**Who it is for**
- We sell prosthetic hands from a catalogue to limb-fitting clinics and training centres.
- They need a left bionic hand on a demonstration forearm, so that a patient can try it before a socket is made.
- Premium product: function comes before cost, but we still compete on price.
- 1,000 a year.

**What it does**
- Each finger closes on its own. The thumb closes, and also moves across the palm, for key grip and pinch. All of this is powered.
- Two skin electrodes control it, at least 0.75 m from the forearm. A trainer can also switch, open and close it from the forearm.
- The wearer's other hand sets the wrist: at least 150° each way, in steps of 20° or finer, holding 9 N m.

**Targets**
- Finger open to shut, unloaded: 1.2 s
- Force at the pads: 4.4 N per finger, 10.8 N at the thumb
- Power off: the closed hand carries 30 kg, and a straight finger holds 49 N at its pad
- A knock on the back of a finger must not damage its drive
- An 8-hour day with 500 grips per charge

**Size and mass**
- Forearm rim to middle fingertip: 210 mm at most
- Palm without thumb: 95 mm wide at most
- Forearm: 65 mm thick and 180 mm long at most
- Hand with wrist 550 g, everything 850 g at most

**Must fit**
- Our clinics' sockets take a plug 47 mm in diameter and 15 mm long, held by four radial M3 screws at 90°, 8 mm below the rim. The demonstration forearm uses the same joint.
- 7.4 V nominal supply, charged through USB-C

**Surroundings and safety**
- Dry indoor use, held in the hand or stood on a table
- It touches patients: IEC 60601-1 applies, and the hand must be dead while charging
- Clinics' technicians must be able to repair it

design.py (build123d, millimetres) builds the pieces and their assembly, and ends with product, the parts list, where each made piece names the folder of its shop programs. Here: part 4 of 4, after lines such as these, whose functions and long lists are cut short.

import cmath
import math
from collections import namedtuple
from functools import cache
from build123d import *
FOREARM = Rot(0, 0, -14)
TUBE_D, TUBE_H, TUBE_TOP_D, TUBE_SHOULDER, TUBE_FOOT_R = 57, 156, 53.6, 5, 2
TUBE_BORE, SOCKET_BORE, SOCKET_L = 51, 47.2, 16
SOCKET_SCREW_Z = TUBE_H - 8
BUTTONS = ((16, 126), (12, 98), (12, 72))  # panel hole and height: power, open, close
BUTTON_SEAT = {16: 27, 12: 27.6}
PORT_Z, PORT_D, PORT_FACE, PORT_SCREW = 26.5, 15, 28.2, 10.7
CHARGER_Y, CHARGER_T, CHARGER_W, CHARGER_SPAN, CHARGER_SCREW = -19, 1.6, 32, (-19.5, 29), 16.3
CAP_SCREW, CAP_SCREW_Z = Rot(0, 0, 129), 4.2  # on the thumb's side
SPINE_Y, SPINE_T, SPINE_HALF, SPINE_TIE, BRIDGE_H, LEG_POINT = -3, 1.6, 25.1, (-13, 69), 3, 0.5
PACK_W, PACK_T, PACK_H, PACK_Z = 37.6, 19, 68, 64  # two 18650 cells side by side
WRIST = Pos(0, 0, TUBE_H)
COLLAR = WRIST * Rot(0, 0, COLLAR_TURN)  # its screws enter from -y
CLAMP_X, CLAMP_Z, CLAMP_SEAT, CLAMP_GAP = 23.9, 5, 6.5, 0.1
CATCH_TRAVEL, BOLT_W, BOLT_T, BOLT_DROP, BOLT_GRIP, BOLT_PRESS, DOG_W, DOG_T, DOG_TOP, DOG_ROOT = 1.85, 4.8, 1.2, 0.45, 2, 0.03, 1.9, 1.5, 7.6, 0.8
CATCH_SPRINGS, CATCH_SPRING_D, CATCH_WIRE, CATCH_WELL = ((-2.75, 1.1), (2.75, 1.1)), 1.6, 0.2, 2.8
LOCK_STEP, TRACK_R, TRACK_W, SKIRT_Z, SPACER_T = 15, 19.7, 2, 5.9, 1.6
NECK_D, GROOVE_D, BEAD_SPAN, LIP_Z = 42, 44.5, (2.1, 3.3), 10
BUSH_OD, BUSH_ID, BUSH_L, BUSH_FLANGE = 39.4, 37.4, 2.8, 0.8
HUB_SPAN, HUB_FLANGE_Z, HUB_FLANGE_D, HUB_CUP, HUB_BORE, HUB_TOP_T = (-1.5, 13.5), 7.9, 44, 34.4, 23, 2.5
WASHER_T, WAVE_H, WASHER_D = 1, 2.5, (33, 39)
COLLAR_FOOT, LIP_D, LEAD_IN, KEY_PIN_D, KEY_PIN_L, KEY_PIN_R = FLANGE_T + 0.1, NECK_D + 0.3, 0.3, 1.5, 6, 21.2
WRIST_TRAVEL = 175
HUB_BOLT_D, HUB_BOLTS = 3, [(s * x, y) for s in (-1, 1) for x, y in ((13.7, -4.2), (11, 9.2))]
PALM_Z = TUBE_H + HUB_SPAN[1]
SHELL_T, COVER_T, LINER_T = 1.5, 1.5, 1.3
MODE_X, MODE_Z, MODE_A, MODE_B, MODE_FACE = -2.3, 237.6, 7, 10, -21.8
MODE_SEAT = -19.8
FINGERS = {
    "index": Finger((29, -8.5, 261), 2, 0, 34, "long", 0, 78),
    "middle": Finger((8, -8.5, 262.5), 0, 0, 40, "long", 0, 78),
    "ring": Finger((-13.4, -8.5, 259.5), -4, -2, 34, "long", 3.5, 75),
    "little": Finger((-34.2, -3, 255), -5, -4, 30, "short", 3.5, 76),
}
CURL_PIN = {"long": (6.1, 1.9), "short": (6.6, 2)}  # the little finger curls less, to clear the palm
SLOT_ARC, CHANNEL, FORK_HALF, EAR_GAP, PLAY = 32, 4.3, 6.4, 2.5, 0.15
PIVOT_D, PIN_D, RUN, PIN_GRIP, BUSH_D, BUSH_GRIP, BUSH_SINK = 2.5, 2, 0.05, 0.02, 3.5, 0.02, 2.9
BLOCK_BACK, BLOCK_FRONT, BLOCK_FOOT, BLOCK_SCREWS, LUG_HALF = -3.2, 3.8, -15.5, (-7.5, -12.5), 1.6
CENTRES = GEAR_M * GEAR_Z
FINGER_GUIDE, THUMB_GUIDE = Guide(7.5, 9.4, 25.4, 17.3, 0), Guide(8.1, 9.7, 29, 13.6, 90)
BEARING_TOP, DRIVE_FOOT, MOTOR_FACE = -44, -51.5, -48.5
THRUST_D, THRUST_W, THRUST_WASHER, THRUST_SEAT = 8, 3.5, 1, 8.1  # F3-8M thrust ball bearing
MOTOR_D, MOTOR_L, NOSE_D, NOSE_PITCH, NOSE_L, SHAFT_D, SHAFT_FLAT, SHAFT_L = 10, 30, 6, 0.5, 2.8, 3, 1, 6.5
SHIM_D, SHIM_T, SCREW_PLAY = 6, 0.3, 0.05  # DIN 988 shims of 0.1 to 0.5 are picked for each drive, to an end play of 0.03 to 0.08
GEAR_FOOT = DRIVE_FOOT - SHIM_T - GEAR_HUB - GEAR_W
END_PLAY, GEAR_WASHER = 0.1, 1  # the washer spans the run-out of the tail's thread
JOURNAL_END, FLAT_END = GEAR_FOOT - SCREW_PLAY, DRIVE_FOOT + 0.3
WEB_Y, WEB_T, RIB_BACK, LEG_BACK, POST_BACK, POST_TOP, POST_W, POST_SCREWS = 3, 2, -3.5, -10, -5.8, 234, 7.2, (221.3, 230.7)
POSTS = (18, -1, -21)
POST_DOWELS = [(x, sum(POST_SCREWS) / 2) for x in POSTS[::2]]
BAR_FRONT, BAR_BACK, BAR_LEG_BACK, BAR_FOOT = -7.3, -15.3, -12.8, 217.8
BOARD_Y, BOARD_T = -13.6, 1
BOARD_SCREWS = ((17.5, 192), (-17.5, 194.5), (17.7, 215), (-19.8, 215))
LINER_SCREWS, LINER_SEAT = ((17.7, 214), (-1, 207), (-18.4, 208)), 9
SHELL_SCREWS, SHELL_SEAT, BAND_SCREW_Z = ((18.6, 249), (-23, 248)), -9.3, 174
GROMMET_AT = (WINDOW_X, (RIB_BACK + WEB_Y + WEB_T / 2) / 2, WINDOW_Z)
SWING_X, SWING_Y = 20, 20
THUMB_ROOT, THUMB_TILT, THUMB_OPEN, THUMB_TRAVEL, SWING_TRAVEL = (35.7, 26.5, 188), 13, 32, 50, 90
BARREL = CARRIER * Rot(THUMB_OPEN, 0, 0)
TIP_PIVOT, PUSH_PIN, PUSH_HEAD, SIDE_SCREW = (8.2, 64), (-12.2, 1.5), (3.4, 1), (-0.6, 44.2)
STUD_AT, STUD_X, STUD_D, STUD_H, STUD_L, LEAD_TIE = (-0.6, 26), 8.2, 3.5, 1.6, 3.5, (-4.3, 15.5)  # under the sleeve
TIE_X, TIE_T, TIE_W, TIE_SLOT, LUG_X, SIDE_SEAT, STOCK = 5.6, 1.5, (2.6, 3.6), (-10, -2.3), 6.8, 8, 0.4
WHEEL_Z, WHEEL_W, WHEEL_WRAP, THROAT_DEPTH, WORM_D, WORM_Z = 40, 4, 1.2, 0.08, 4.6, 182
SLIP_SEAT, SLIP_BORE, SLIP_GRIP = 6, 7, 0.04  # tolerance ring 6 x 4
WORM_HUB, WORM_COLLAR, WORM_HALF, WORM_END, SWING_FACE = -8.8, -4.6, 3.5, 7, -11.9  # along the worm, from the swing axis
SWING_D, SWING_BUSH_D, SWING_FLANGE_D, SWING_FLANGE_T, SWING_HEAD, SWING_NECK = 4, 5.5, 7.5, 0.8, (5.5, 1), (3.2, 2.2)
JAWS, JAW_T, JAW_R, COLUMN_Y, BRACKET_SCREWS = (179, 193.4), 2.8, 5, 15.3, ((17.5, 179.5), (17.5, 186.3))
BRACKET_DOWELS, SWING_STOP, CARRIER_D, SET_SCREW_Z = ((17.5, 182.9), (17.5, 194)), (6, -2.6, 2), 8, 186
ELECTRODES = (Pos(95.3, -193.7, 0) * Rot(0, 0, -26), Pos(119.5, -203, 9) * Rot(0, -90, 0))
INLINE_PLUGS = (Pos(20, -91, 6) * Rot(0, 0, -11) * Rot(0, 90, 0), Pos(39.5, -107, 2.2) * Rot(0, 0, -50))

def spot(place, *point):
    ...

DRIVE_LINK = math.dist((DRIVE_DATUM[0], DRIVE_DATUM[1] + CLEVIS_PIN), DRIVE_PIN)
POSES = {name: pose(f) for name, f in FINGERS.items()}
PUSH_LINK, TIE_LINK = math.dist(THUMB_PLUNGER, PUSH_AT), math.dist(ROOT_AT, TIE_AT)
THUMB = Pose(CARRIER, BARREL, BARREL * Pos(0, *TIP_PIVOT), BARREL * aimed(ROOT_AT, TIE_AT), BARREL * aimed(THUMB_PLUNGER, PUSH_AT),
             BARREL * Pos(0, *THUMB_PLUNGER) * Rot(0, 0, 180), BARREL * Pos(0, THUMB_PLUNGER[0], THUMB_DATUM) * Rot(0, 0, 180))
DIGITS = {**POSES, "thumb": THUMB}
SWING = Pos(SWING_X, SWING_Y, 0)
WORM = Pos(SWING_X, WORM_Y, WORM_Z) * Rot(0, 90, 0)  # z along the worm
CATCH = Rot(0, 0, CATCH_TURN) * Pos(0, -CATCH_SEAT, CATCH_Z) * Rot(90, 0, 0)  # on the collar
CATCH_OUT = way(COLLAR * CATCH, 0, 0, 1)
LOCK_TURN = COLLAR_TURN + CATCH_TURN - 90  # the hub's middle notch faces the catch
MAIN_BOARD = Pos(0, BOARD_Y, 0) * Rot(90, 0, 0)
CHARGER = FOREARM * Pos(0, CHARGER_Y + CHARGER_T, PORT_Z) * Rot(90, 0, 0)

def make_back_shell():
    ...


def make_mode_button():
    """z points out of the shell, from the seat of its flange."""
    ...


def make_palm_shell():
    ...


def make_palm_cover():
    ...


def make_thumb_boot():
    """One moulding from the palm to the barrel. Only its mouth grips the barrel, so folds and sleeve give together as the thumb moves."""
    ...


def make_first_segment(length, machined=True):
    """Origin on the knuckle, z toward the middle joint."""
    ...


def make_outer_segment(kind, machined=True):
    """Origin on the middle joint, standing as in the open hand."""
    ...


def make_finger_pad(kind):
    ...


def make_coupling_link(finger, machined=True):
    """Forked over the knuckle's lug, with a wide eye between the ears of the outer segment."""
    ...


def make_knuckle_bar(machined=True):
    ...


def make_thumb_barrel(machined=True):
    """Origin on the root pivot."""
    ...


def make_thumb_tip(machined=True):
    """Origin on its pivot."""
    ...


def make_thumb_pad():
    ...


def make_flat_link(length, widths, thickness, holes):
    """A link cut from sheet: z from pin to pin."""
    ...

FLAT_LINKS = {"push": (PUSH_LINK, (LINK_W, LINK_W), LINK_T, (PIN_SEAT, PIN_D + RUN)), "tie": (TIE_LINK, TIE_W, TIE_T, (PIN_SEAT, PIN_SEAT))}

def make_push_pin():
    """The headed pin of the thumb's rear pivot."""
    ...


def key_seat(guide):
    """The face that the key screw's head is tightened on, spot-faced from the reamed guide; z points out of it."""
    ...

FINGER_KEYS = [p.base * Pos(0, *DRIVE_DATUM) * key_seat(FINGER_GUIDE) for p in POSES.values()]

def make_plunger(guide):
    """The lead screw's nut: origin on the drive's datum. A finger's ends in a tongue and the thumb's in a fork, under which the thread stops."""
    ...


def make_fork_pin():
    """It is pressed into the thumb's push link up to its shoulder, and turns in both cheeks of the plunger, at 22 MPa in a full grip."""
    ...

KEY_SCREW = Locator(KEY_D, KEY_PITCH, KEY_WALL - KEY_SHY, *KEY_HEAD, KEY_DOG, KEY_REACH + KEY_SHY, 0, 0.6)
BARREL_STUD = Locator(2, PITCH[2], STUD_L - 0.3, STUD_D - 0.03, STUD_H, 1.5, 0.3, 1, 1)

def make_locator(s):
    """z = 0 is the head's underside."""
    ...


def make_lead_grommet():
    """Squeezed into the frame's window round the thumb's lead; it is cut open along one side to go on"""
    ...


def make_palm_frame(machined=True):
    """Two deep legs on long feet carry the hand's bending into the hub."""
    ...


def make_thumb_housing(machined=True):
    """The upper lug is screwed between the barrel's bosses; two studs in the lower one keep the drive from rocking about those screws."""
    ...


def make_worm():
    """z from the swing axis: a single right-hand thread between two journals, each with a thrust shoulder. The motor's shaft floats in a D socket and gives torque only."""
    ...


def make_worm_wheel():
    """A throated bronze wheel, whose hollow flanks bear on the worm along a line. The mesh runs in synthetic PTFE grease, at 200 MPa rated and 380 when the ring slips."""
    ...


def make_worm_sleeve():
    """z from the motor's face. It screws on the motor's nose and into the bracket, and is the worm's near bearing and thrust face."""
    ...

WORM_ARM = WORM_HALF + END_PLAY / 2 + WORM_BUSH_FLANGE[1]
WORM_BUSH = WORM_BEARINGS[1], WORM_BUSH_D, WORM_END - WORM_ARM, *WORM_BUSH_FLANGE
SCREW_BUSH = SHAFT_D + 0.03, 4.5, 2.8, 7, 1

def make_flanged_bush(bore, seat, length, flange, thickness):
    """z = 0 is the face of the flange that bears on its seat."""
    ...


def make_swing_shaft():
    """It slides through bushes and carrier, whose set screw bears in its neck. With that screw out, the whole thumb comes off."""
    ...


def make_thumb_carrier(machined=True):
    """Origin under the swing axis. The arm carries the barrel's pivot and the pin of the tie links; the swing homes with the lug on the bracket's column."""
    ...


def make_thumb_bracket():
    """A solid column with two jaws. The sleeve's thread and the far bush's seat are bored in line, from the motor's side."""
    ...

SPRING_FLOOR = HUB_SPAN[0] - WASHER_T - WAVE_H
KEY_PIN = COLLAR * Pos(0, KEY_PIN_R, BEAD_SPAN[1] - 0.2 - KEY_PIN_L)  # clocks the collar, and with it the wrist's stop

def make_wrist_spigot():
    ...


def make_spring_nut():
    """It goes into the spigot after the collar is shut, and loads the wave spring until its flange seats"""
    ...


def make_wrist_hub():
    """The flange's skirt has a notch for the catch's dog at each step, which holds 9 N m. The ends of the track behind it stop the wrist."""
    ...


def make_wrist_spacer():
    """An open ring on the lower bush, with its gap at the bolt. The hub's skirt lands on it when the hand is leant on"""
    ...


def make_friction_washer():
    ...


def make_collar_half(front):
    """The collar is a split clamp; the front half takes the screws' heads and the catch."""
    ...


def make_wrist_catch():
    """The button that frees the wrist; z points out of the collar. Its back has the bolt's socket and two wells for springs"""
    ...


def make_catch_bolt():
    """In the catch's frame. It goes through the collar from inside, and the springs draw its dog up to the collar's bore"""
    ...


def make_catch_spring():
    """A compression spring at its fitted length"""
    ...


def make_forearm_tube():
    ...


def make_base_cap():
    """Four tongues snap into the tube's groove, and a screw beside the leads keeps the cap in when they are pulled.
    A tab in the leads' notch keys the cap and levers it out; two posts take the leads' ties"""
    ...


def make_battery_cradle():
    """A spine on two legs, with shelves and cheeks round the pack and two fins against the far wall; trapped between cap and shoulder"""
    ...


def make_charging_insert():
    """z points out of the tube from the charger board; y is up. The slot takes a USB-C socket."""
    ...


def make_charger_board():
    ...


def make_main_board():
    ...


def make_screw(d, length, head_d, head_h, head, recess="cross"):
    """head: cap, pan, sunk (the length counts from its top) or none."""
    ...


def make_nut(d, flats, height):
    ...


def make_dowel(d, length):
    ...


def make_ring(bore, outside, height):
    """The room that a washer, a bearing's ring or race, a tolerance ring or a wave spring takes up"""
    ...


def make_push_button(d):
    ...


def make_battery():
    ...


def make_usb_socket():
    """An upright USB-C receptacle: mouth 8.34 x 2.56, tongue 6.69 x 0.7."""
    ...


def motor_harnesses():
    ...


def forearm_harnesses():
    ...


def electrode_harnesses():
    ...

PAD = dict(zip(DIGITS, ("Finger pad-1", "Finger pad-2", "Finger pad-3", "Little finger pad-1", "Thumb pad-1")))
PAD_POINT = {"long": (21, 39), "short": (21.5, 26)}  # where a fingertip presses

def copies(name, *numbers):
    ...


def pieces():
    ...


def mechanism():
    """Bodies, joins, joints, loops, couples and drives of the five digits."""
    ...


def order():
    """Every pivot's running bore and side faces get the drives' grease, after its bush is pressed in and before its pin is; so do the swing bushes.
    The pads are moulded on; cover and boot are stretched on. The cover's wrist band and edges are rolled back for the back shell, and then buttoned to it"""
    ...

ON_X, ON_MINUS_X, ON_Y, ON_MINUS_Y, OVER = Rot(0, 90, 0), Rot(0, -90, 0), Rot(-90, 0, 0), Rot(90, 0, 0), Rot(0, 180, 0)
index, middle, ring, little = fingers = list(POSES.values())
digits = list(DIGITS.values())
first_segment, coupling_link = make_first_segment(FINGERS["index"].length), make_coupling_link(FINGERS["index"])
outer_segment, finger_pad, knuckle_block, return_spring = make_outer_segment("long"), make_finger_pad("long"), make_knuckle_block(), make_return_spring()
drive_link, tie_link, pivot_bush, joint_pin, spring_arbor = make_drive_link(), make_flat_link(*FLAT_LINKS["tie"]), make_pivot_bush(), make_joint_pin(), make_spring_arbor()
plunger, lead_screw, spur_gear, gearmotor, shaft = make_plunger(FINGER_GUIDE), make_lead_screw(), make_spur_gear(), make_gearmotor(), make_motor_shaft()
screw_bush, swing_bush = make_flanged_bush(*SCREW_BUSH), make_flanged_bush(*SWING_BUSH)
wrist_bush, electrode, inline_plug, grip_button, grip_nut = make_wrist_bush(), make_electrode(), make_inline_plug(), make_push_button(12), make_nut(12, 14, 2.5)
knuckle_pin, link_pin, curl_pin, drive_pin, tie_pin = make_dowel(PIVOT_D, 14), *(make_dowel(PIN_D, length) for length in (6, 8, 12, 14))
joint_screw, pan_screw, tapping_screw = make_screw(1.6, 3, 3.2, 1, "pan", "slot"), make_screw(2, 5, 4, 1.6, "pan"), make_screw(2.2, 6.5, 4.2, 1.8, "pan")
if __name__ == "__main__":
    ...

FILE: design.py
    hub_screw, bracket_screw, barrel_screw, collar_screw = make_screw(HUB_BOLT_D, 8, 5.5, 3, "cap", "hex"), *(make_screw(2, length, 3.8, 2, "cap", "hex") for length in (16, 4, 10))
    bar_screw, socket_screw, insert_screw = make_screw(2, 8, 4.48, 0, "sunk", "hex"), make_screw(3, 8, 5.6, 0, "sunk"), make_screw(2.2, 8, 3.8, 0, "sunk")
    key_screw, barrel_stud, post_screw = make_locator(KEY_SCREW), make_locator(BARREL_STUD), make_screw(2.5, 12, 5.6, 0, "sunk", "hex")
    gear_shim, gear_washer, gear_nut = make_ring(SHAFT_D + 0.05, SHIM_D, SHIM_T), make_ring(2.2, 5, GEAR_WASHER), make_nut(2, 4, 1.2)
    motors = [p.drive * Pos(0, -CENTRES, MOTOR_FACE) for p in digits] + [WORM * Pos(0, 0, SWING_FACE) * OVER]
    screw_bushes = [p.drive * Pos(0, 0, BEARING_TOP - SCREW_BUSH[-1]) for p in fingers] + [THUMB.drive * Pos(0, 0, DRIVE_FOOT + SCREW_BUSH[-1]) * OVER]
    thrust_bearings = [p.drive * Pos(0, 0, DRIVE_FOOT) for p in fingers] + [THUMB.drive * Pos(0, 0, BEARING_TOP) * OVER]
    thrust_washer, thrust_race = make_ring(SHAFT_D, THRUST_D - 0.2, THRUST_WASHER), make_ring(SHAFT_D + 0.2, THRUST_D, THRUST_W - THRUST_WASHER)
    catch_spring, catch_springs = make_catch_spring(), [COLLAR * CATCH * Pos(x, y, -CATCH_TRAVEL) for x, y in CATCH_SPRINGS]
    buttons = [FOREARM * Pos(0, BUTTON_SEAT[d], z) * ON_Y for d, z in BUTTONS]
    nuts = [FOREARM * Pos(0, math.sqrt(TUBE_BORE ** 2 - (d + 2) ** 2) / 2, z) * ON_MINUS_Y * Rot(0, 0, 30) for d, z in BUTTONS]
    assembly = Compound(children=[
        FOREARM * make_forearm_tube(),  # Forearm tube-1
        FOREARM * make_base_cap(),  # Base cap-1
        FOREARM * make_battery_cradle(),  # Battery cradle-1
        FOREARM * Pos(0, SPINE_Y - PACK_T / 2, PACK_Z) * make_battery(),  # Battery pack-1
        CHARGER * make_charger_board(),  # Charger board-1
        CHARGER * Pos(0, 0, CHARGER_T) * make_usb_socket(),  # Charging socket-1
        CHARGER * Pos(0, 0, CHARGER_T) * make_charging_insert(),  # Charging insert-1
        *[FOREARM * Pos(0, 0.2 - TUBE_D / 2, PORT_Z + s * PORT_SCREW) * ON_MINUS_Y * insert_screw for s in (1, -1)],  # Insert screw
        FOREARM * CAP_SCREW * Pos(0, 0.2 - TUBE_D / 2, CAP_SCREW_Z) * ON_MINUS_Y * insert_screw,  # Insert screw-3
        buttons[0] * make_push_button(16),  # Power button-1
        nuts[0] * make_nut(16, 18, 2.5),  # Power button nut-1
        *[place * grip_button for place in buttons[1:]],  # Grip button
        *[place * grip_nut for place in nuts[1:]],  # Grip button nut
        *[FOREARM * Rot(0, 0, 90 * k) * Pos(0, 0.2 - TUBE_D / 2, SOCKET_SCREW_Z) * ON_MINUS_Y * socket_screw for k in range(4)],  # Socket screw
        *[place * electrode for place in ELECTRODES],  # Electrode
        *[place * inline_plug for place in INLINE_PLUGS],  # Inline plug
        WRIST * FOREARM * make_wrist_spigot(),  # Wrist spigot-1
        WRIST * make_spring_nut(),  # Spring nut-1
        KEY_PIN * make_dowel(KEY_PIN_D + 0.04, KEY_PIN_L),  # Collar key-1
        WRIST * Pos(0, 0, SPRING_FLOOR) * make_ring(WASHER_D[0] + 1, WASHER_D[1], WAVE_H),  # Wave spring-1
        WRIST * Pos(0, 0, SPRING_FLOOR + WAVE_H) * make_friction_washer(),  # Friction washer-1
        WRIST * Pos(0, 0, BEAD_SPAN[1]) * wrist_bush,  # Wrist bush-1
        WRIST * Pos(0, 0, LIP_Z) * OVER * wrist_bush,  # Wrist bush-2
        WRIST * make_wrist_hub(),  # Wrist hub-1
        COLLAR * make_collar_half(True),  # Collar front half-1
        COLLAR * make_collar_half(False),  # Collar rear half-1
        *[COLLAR * Pos(s * CLAMP_X, -CLAMP_SEAT, CLAMP_Z) * ON_MINUS_Y * collar_screw for s in (1, -1)],  # Collar screw
        COLLAR * CATCH * make_wrist_catch(),  # Wrist catch-1
        COLLAR * CATCH * make_catch_bolt(),  # Catch bolt-1
        *[place * catch_spring for place in catch_springs],  # Catch spring
        WRIST * Pos(0, 0, BEAD_SPAN[1] + BUSH_FLANGE) * Rot(0, 0, LOCK_TURN) * make_wrist_spacer(),  # Wrist spacer-1
        make_palm_frame(),  # Palm frame-1
        *[Pos(x, y, PALM_Z - HUB_TOP_T) * OVER * hub_screw for x, y in HUB_BOLTS],  # Hub screw
        make_knuckle_bar(),  # Knuckle bar-1
        *[p.base * Pos(0, BLOCK_BACK - 3, z) * ON_MINUS_Y * bar_screw for p in fingers for z in BLOCK_SCREWS],  # Bar screw
        *[Pos(x, BAR_LEG_BACK, z) * ON_MINUS_Y * post_screw for x in POSTS for z in POST_SCREWS],  # Post screw
        *[Pos(x, POST_BACK - 3, z) * ON_Y * link_pin for x, z in POST_DOWELS],  # Bar dowel
        MAIN_BOARD * make_main_board(),  # Main board-1
        *[MAIN_BOARD * Pos(x, z, BOARD_T) * pan_screw for x, z in BOARD_SCREWS],  # Pan screw
        make_palm_shell(),  # Palm shell-1
        *[Pos(x, LINER_SEAT + LINER_T, z) * ON_Y * pan_screw for x, z in LINER_SCREWS],  # Pan screw
        make_back_shell(),  # Back shell-1
        Pos(0, SHELL_SEAT - 3.3, BAND_SCREW_Z) * ON_MINUS_Y * pan_screw,  # Pan screw-8
        *[Pos(x, BAR_FRONT, z) * ON_Y * tapping_screw for x, z in SHELL_SCREWS],  # Tapping screw
        *[CHARGER * Pos(0, s * CHARGER_SCREW, 0) * OVER * tapping_screw for s in (1, -1)],  # Tapping screw
        Pos(MODE_X, MODE_SEAT, MODE_Z) * ON_MINUS_Y * make_mode_button(),  # Mode button-1
        make_palm_cover(),  # Palm cover-1
        *[place * gearmotor for place in motors],  # Gearmotor
        *[place * shaft for place in motors],  # Gearmotor shaft
        *[place * screw_bush for place in screw_bushes],  # Screw bush
        *[place * thrust_washer for place in thrust_bearings],  # Thrust bearing washer
        *[place * Pos(0, 0, THRUST_WASHER) * thrust_race for place in thrust_bearings],  # Thrust bearing race
        *[p.drive * lead_screw for p in digits],  # Lead screw
        *[p.drive * Pos(0, 0, DRIVE_FOOT - SHIM_T) * gear_shim for p in digits],  # Gear shim
        *[p.drive * Pos(0, y, GEAR_FOOT) * spur_gear for y in (0, -CENTRES) for p in digits],  # Spur gear
        *[p.drive * Pos(0, 0, JOURNAL_END) * OVER * gear_washer for p in digits],  # Gear washer
        *[p.drive * Pos(0, 0, JOURNAL_END - GEAR_WASHER) * OVER * gear_nut for p in digits],  # Gear nut
        *[p.plunger * plunger for p in fingers],  # Plunger nut
        THUMB.plunger * make_plunger(THUMB_GUIDE),  # Thumb plunger nut-1
        *[place * key_screw for place in (*FINGER_KEYS, THUMB.drive * key_seat(THUMB_GUIDE))],  # Key screw
        THUMB.plunger * ON_X * make_fork_pin(),  # Fork pin-1
        *[p.link * Pos(-3, 0, 0) * ON_X * link_pin for p in fingers],  # Clevis pin
        *[p.link * drive_link for p in fingers],  # Drive link
        *[p.link * Pos(-6, 0, DRIVE_LINK) * ON_X * drive_pin for p in fingers],  # Drive pin
        *[p.base * knuckle_block for p in fingers],  # Knuckle block
        *[p.first * ON_X * pivot_bush for p in digits],  # Pivot bush
        *[p.first * Pos(-7, 0, 0) * ON_X * knuckle_pin for p in fingers],  # Knuckle pin
        *[p.first * first_segment for p in (index, ring)],  # First segment
        middle.first * make_first_segment(FINGERS["middle"].length),  # Middle first segment-1
        little.first * make_first_segment(FINGERS["little"].length),  # Little first segment-1
        *[p.coupler * coupling_link for p in (index, ring)],  # Coupling link
        middle.coupler * make_coupling_link(FINGERS["middle"]),  # Middle coupling link-1
        little.coupler * make_coupling_link(FINGERS["little"]),  # Little coupling link-1
        *[p.coupler * Pos(-3, 0, 0) * ON_X * link_pin for p in fingers],  # Link pin
        *[p.outer * outer_segment for p in (index, middle, ring)],  # Outer segment
        *[p.outer * finger_pad for p in (index, middle, ring)],  # Finger pad
        little.outer * make_outer_segment("short"),  # Little outer segment-1
        little.outer * make_finger_pad("short"),  # Little finger pad-1
        *[p.outer * Pos(-4, *CURL_PIN[f.tip]) * ON_X * curl_pin for p, f in zip(fingers, FINGERS.values())],  # Curl pin
        *[p.outer * ON_X * pivot_bush for p in digits],  # Pivot bush
        *[p.outer * ON_X * joint_pin for p in digits],  # Joint pin
        *[p.outer * Pos(-FORK_HALF, 0, 0) * ON_MINUS_X * joint_screw for p in digits],  # Joint screw
        *[p.outer * return_spring for p in fingers],  # Return spring
        *[p.outer * ON_X * spring_arbor for p in fingers],  # Spring arbor
        make_thumb_bracket(),  # Thumb bracket-1
        *[Pos(x, LEG_BACK, z) * ON_MINUS_Y * bracket_screw for x, z in BRACKET_SCREWS],  # Bracket screw
        *[Pos(x, WEB_Y - 3, z) * ON_Y * link_pin for x, z in BRACKET_DOWELS],  # Bracket dowel
        Pos(GROMMET_AT) * ON_Y * make_lead_grommet(),  # Lead grommet-1
        WORM * make_worm(),  # Worm-1
        WORM * Pos(0, 0, SWING_FACE) * make_worm_sleeve(),  # Worm sleeve-1
        WORM * Pos(0, 0, WORM_ARM) * OVER * make_flanged_bush(*WORM_BUSH),  # Worm bush-1
        SWING * Pos(0, 0, WORM_Z - WHEEL_W / 2) * make_ring(SLIP_SEAT - SLIP_GRIP, SLIP_BORE + SLIP_GRIP, WHEEL_W),  # Tolerance ring-1
        SWING * Pos(0, SWING_NECK[0] / 2 + 3, SET_SCREW_Z) * ON_Y * make_screw(2, 3, 2, 0, "none", "hex"),  # Swing set screw-1
        SWING * Pos(0, 0, WORM_Z) * make_worm_wheel(),  # Worm wheel-1
        SWING * make_thumb_carrier(),  # Thumb carrier-1
        SWING * make_swing_shaft(),  # Swing shaft-1
        *[SWING * place * swing_bush for place in (Pos(0, 0, JAWS[0]), Pos(0, 0, JAWS[1]) * OVER)],  # Swing bush
        BARREL * make_thumb_barrel(),  # Thumb barrel-1
        BARREL * Pos(-10, 0, 0) * ON_X * make_dowel(PIVOT_D, 20),  # Thumb root pin-1
        THUMB.drive * make_thumb_housing(),  # Thumb drive housing-1
        *[BARREL * Pos(s * SIDE_SEAT, *SIDE_SCREW) * Rot(0, s * 90, 0) * barrel_screw for s in (1, -1)],  # Barrel screw
        *[BARREL * Pos(s * STUD_X, *STUD_AT) * Rot(0, s * 90, 0) * barrel_stud for s in (1, -1)],  # Barrel stud
        THUMB.link * Rot(0, 0, 180) * make_flat_link(*FLAT_LINKS["push"]),  # Thumb push link-1
        THUMB.outer * Pos(0, *PUSH_PIN) * ON_MINUS_X * make_push_pin(),  # Push pin-1
        *[THUMB.coupler * Pos(s * (TIE_X + TIE_T / 2), 0, 0) * tie_link for s in (1, -1)],  # Thumb tie link
        *[THUMB.coupler * Pos(-7, 0, z) * ON_X * tie_pin for z in (0, TIE_LINK)],  # Tie pin
        THUMB.outer * make_thumb_tip(),  # Thumb tip-1
        THUMB.outer * make_thumb_pad(),  # Thumb pad-1
        make_thumb_boot(),  # Thumb boot-1
    ])

    hand = mechanism()
    hand["bodies"]["palm"] += ["Wrist hub-1", "Lead grommet-1", "Palm frame-1", "Knuckle bar-1", "Main board-1", "Palm shell-1", "Back shell-1", "Mode button-1", "Palm cover-1", "Thumb bracket-1", "Gearmotor-6",
                               *copies("Hub screw", 1, 2, 3, 4), *copies("Bar screw", *range(1, 9)), *copies("Post screw", *range(1, 7)), *copies("Pan screw", *range(1, 9)), *copies("Tapping screw", 1, 2), *copies("Bracket screw", 1, 2),
                               *copies("Knuckle block", 1, 2, 3, 4), *copies("Pivot bush", 1, 2, 3, 4), *copies("Swing bush", 1, 2), *copies("Bracket dowel", 1, 2), *copies("Bar dowel", 1, 2), "Worm sleeve-1", "Worm bush-1"]
    hand["bodies"]["thumb first"] += ["Thumb drive housing-1", "Thumb boot-1", *copies("Barrel screw", 1, 2), *copies("Barrel stud", 1, 2)]
    product = {
        "name": "Myoelectric hand with forearm",
        "yearly": 1000,
        "pieces": pieces(),
        "bodies": {"forearm": ["Forearm tube-1"], **hand["bodies"],
                   "carrier": ["Thumb carrier-1", "Tolerance ring-1", "Worm wheel-1", "Swing shaft-1", "Swing set screw-1", "Pivot bush-5"],
                   "worm": ["Worm-1", "Gearmotor shaft-6"], "catch": ["Wrist catch-1", "Catch bolt-1"]},
        # All machine screws and the motors' noses go in with thread locker, and the pack's glue is foam tape
        "joins": hand["joins"] + [
            ["Base cap-1", "Forearm tube-1", "snap"], ["Battery pack-1", "Battery cradle-1", "glue"], ["Charging socket-1", "Charger board-1", "solder"],
            ["Wrist catch-1", "Catch bolt-1", "press"], ["Collar key-1", "Wrist spigot-1", "press"], *([part, "Palm frame-1", "press"] for part in ["Lead grommet-1", *copies("Bar dowel", 1, 2)]),
            *([part, "Thumb bracket-1", "press"] for part in ["Worm bush-1", *copies("Swing bush", 1, 2), *copies("Bracket dowel", 1, 2)]),
            # The tolerance ring carries the drive's torque, and slips if the thumb is forced
            ["Tolerance ring-1", "Thumb carrier-1", "press"], ["Worm wheel-1", "Tolerance ring-1", "press"],
            ["Palm cover-1", "Palm shell-1", "snap"], ["Palm cover-1", "Back shell-1", "snap"],
            # The boot's press is the stretch of its mouth
            ["Mode button-1", "Back shell-1", "glue"], ["Thumb boot-1", "Palm cover-1", "glue"], ["Thumb boot-1", "Thumb barrel-1", "press"]],
        "joints": [{"name": "wrist", "type": "hinge", "on": "forearm", "moves": "palm", "at": [0, 0, TUBE_H + HUB_FLANGE_Z], "axis": [0, 0, 1], "range": [-WRIST_TRAVEL, WRIST_TRAVEL],
                    "after": {"wrist catch": CATCH_TRAVEL}, "holds_by": ["Catch bolt-1", "Wrist hub-1"]},
                   {"name": "wrist catch", "type": "slide", "on": "forearm", "moves": "catch", "at": (COLLAR * CATCH).position, "axis": -CATCH_OUT, "range": [0, CATCH_TRAVEL]},
                   {"name": "thumb swing", "type": "hinge", "on": "palm", "moves": "carrier", "at": [SWING_X, SWING_Y, sum(JAWS) / 2], "axis": [0, 0, 1], "range": [0, SWING_TRAVEL]},
                   {"name": "worm", "type": "hinge", "on": "palm", "moves": "worm", "at": WORM.position, "axis": [1, 0, 0]}, *hand["joints"]],
        "stops": [{"joint": "wrist", "at": at, "between": ["Wrist hub-1", "Catch bolt-1"]} for at in (-WRIST_TRAVEL, WRIST_TRAVEL)] + [
            {"joint": "wrist catch", "at": at, "between": [part, "Collar front half-1"]} for at, part in ((0, "Catch bolt-1"), (CATCH_TRAVEL, "Wrist catch-1"))],
        "loops": hand["loops"],
        "couples": hand["couples"] + [{"follows": "worm", "drive": "thumb swing", "ratio": -WHEEL_Z, "between": ["Worm-1", "Worm wheel-1"]}],
        # The boot is a soft skin that folds between its two fast ends: its flange is lapped and bonded in the cover's rebate, and its mouth grips the barrel.
        "slings": [["Thumb boot-1", "palm", "thumb first"]],
        "springs": hand["springs"] + [{"copy": f"Catch spring-{n}", "from": ["forearm", place.position], "to": ["catch", spot(place, 0, 0, CATCH_TRAVEL + CATCH_WELL)]} for n, place in enumerate(catch_springs, 1)],
        "drives": hand["drives"] + [{"joint": "thumb swing", "by": ["Gearmotor-6", "Gearmotor shaft-6"], "rated": 0.27, "peak": 0.68, "speed": 225}],
        # The thumb's full 10.8 N takes its motor over rated, and under peak, until the screw holds.
        # The 30 kg hang in the hooked fingers with the motors off, and reach the frame through the self-locking screws
        "tools": [{"on": "Palm frame-1", "at": [0, 30, 235], "payload_kg": 30}, {"on": "Thumb pad-1", "at": spot(THUMB.outer, 0, 3, 21), "payload_kg": 1.1},
                  *({"on": PAD[name], "at": spot(p.outer, 0, *PAD_POINT[FINGERS[name].tip]), "payload_kg": 0.45} for name, p in POSES.items())],
        # Rails: BAT, 7.4 V from the pack, through a 6.3 A fuse; VM, 7.4 V, 3 A rated and 6 A peak, which the power button's transistor cuts (the hand's stop);
        # +3V3, 0.1 A, from VM on the main board; VE, 5.3 V, 2 mA, regulated for the electrodes and switched with VM; VBUS, 5 V, 2 A, from USB-C to the charger.
        # VBUS cuts VM and VE, so the hand can't be used while it charges. Its path has no isolation yet, so its supply must be a medical one (IEC 60601-1), though any phone charger fits
        # Motors 1 to 6 (0.5 A rated, 1.7 A stalled): resettable fuses F1 to F6, H-bridges U11 to U16 and sockets J1 to J6 of the main board; their Hall encoders reach the processor by the same leads.
        # The processor reads each bridge's shunt, and holds a motor to 1.3 A and all six to 6 A.
        # Electrodes and the open and close buttons: J5, J6 and J4 of the charger board, then the wrist harness. Screws and worm hold without brakes.
        "harnesses": motor_harnesses() + forearm_harnesses() + electrode_harnesses(),
        "order": order(),
        "beside": copies("Electrode", 1, 2) + copies("Inline plug", 1, 2),
        "show": [{"move": {"index": 52, "middle": 76, "ring": 71, "little": 70}, "seconds": 1}, {"move": {"thumb": 19}, "seconds": 0.6}, {"move": {"wrist catch": CATCH_TRAVEL}, "seconds": 0.2},
                 {"move": dict.fromkeys(DIGITS, 0) | {"wrist": -7 * LOCK_STEP}, "seconds": 1.4}, {"move": {"wrist catch": 0, "thumb swing": 46, "thumb": -12}, "seconds": 0.6},
                 {"move": {"index": 41, "middle": 41}, "seconds": 0.7}, {"move": {"thumb": 4.5, "ring": 71, "little": 70}, "seconds": 1}, {"move": {"thumb": 0, "wrist catch": CATCH_TRAVEL}, "seconds": 0.3},
                 {"move": dict.fromkeys([*DIGITS, "thumb swing", "wrist"], 0), "seconds": 1.4}, {"move": {"wrist catch": 0}, "seconds": 0.2}],
        # The hand weighs 490 g; forearm, cells and electrodes are estimated at 270 g.
        # A straight finger bears 5 kg. On its narrow tube the whole stands to 6 degrees of tilt; in use it is held.
        "spec": {"grams": 760, "volts": 7.4, "loads": [{"on": "Outer segment-1", "newtons": 49, "way": [0, -1, 0], "at": spot(index.outer, 0, *PAD_POINT["long"])}]},
    }
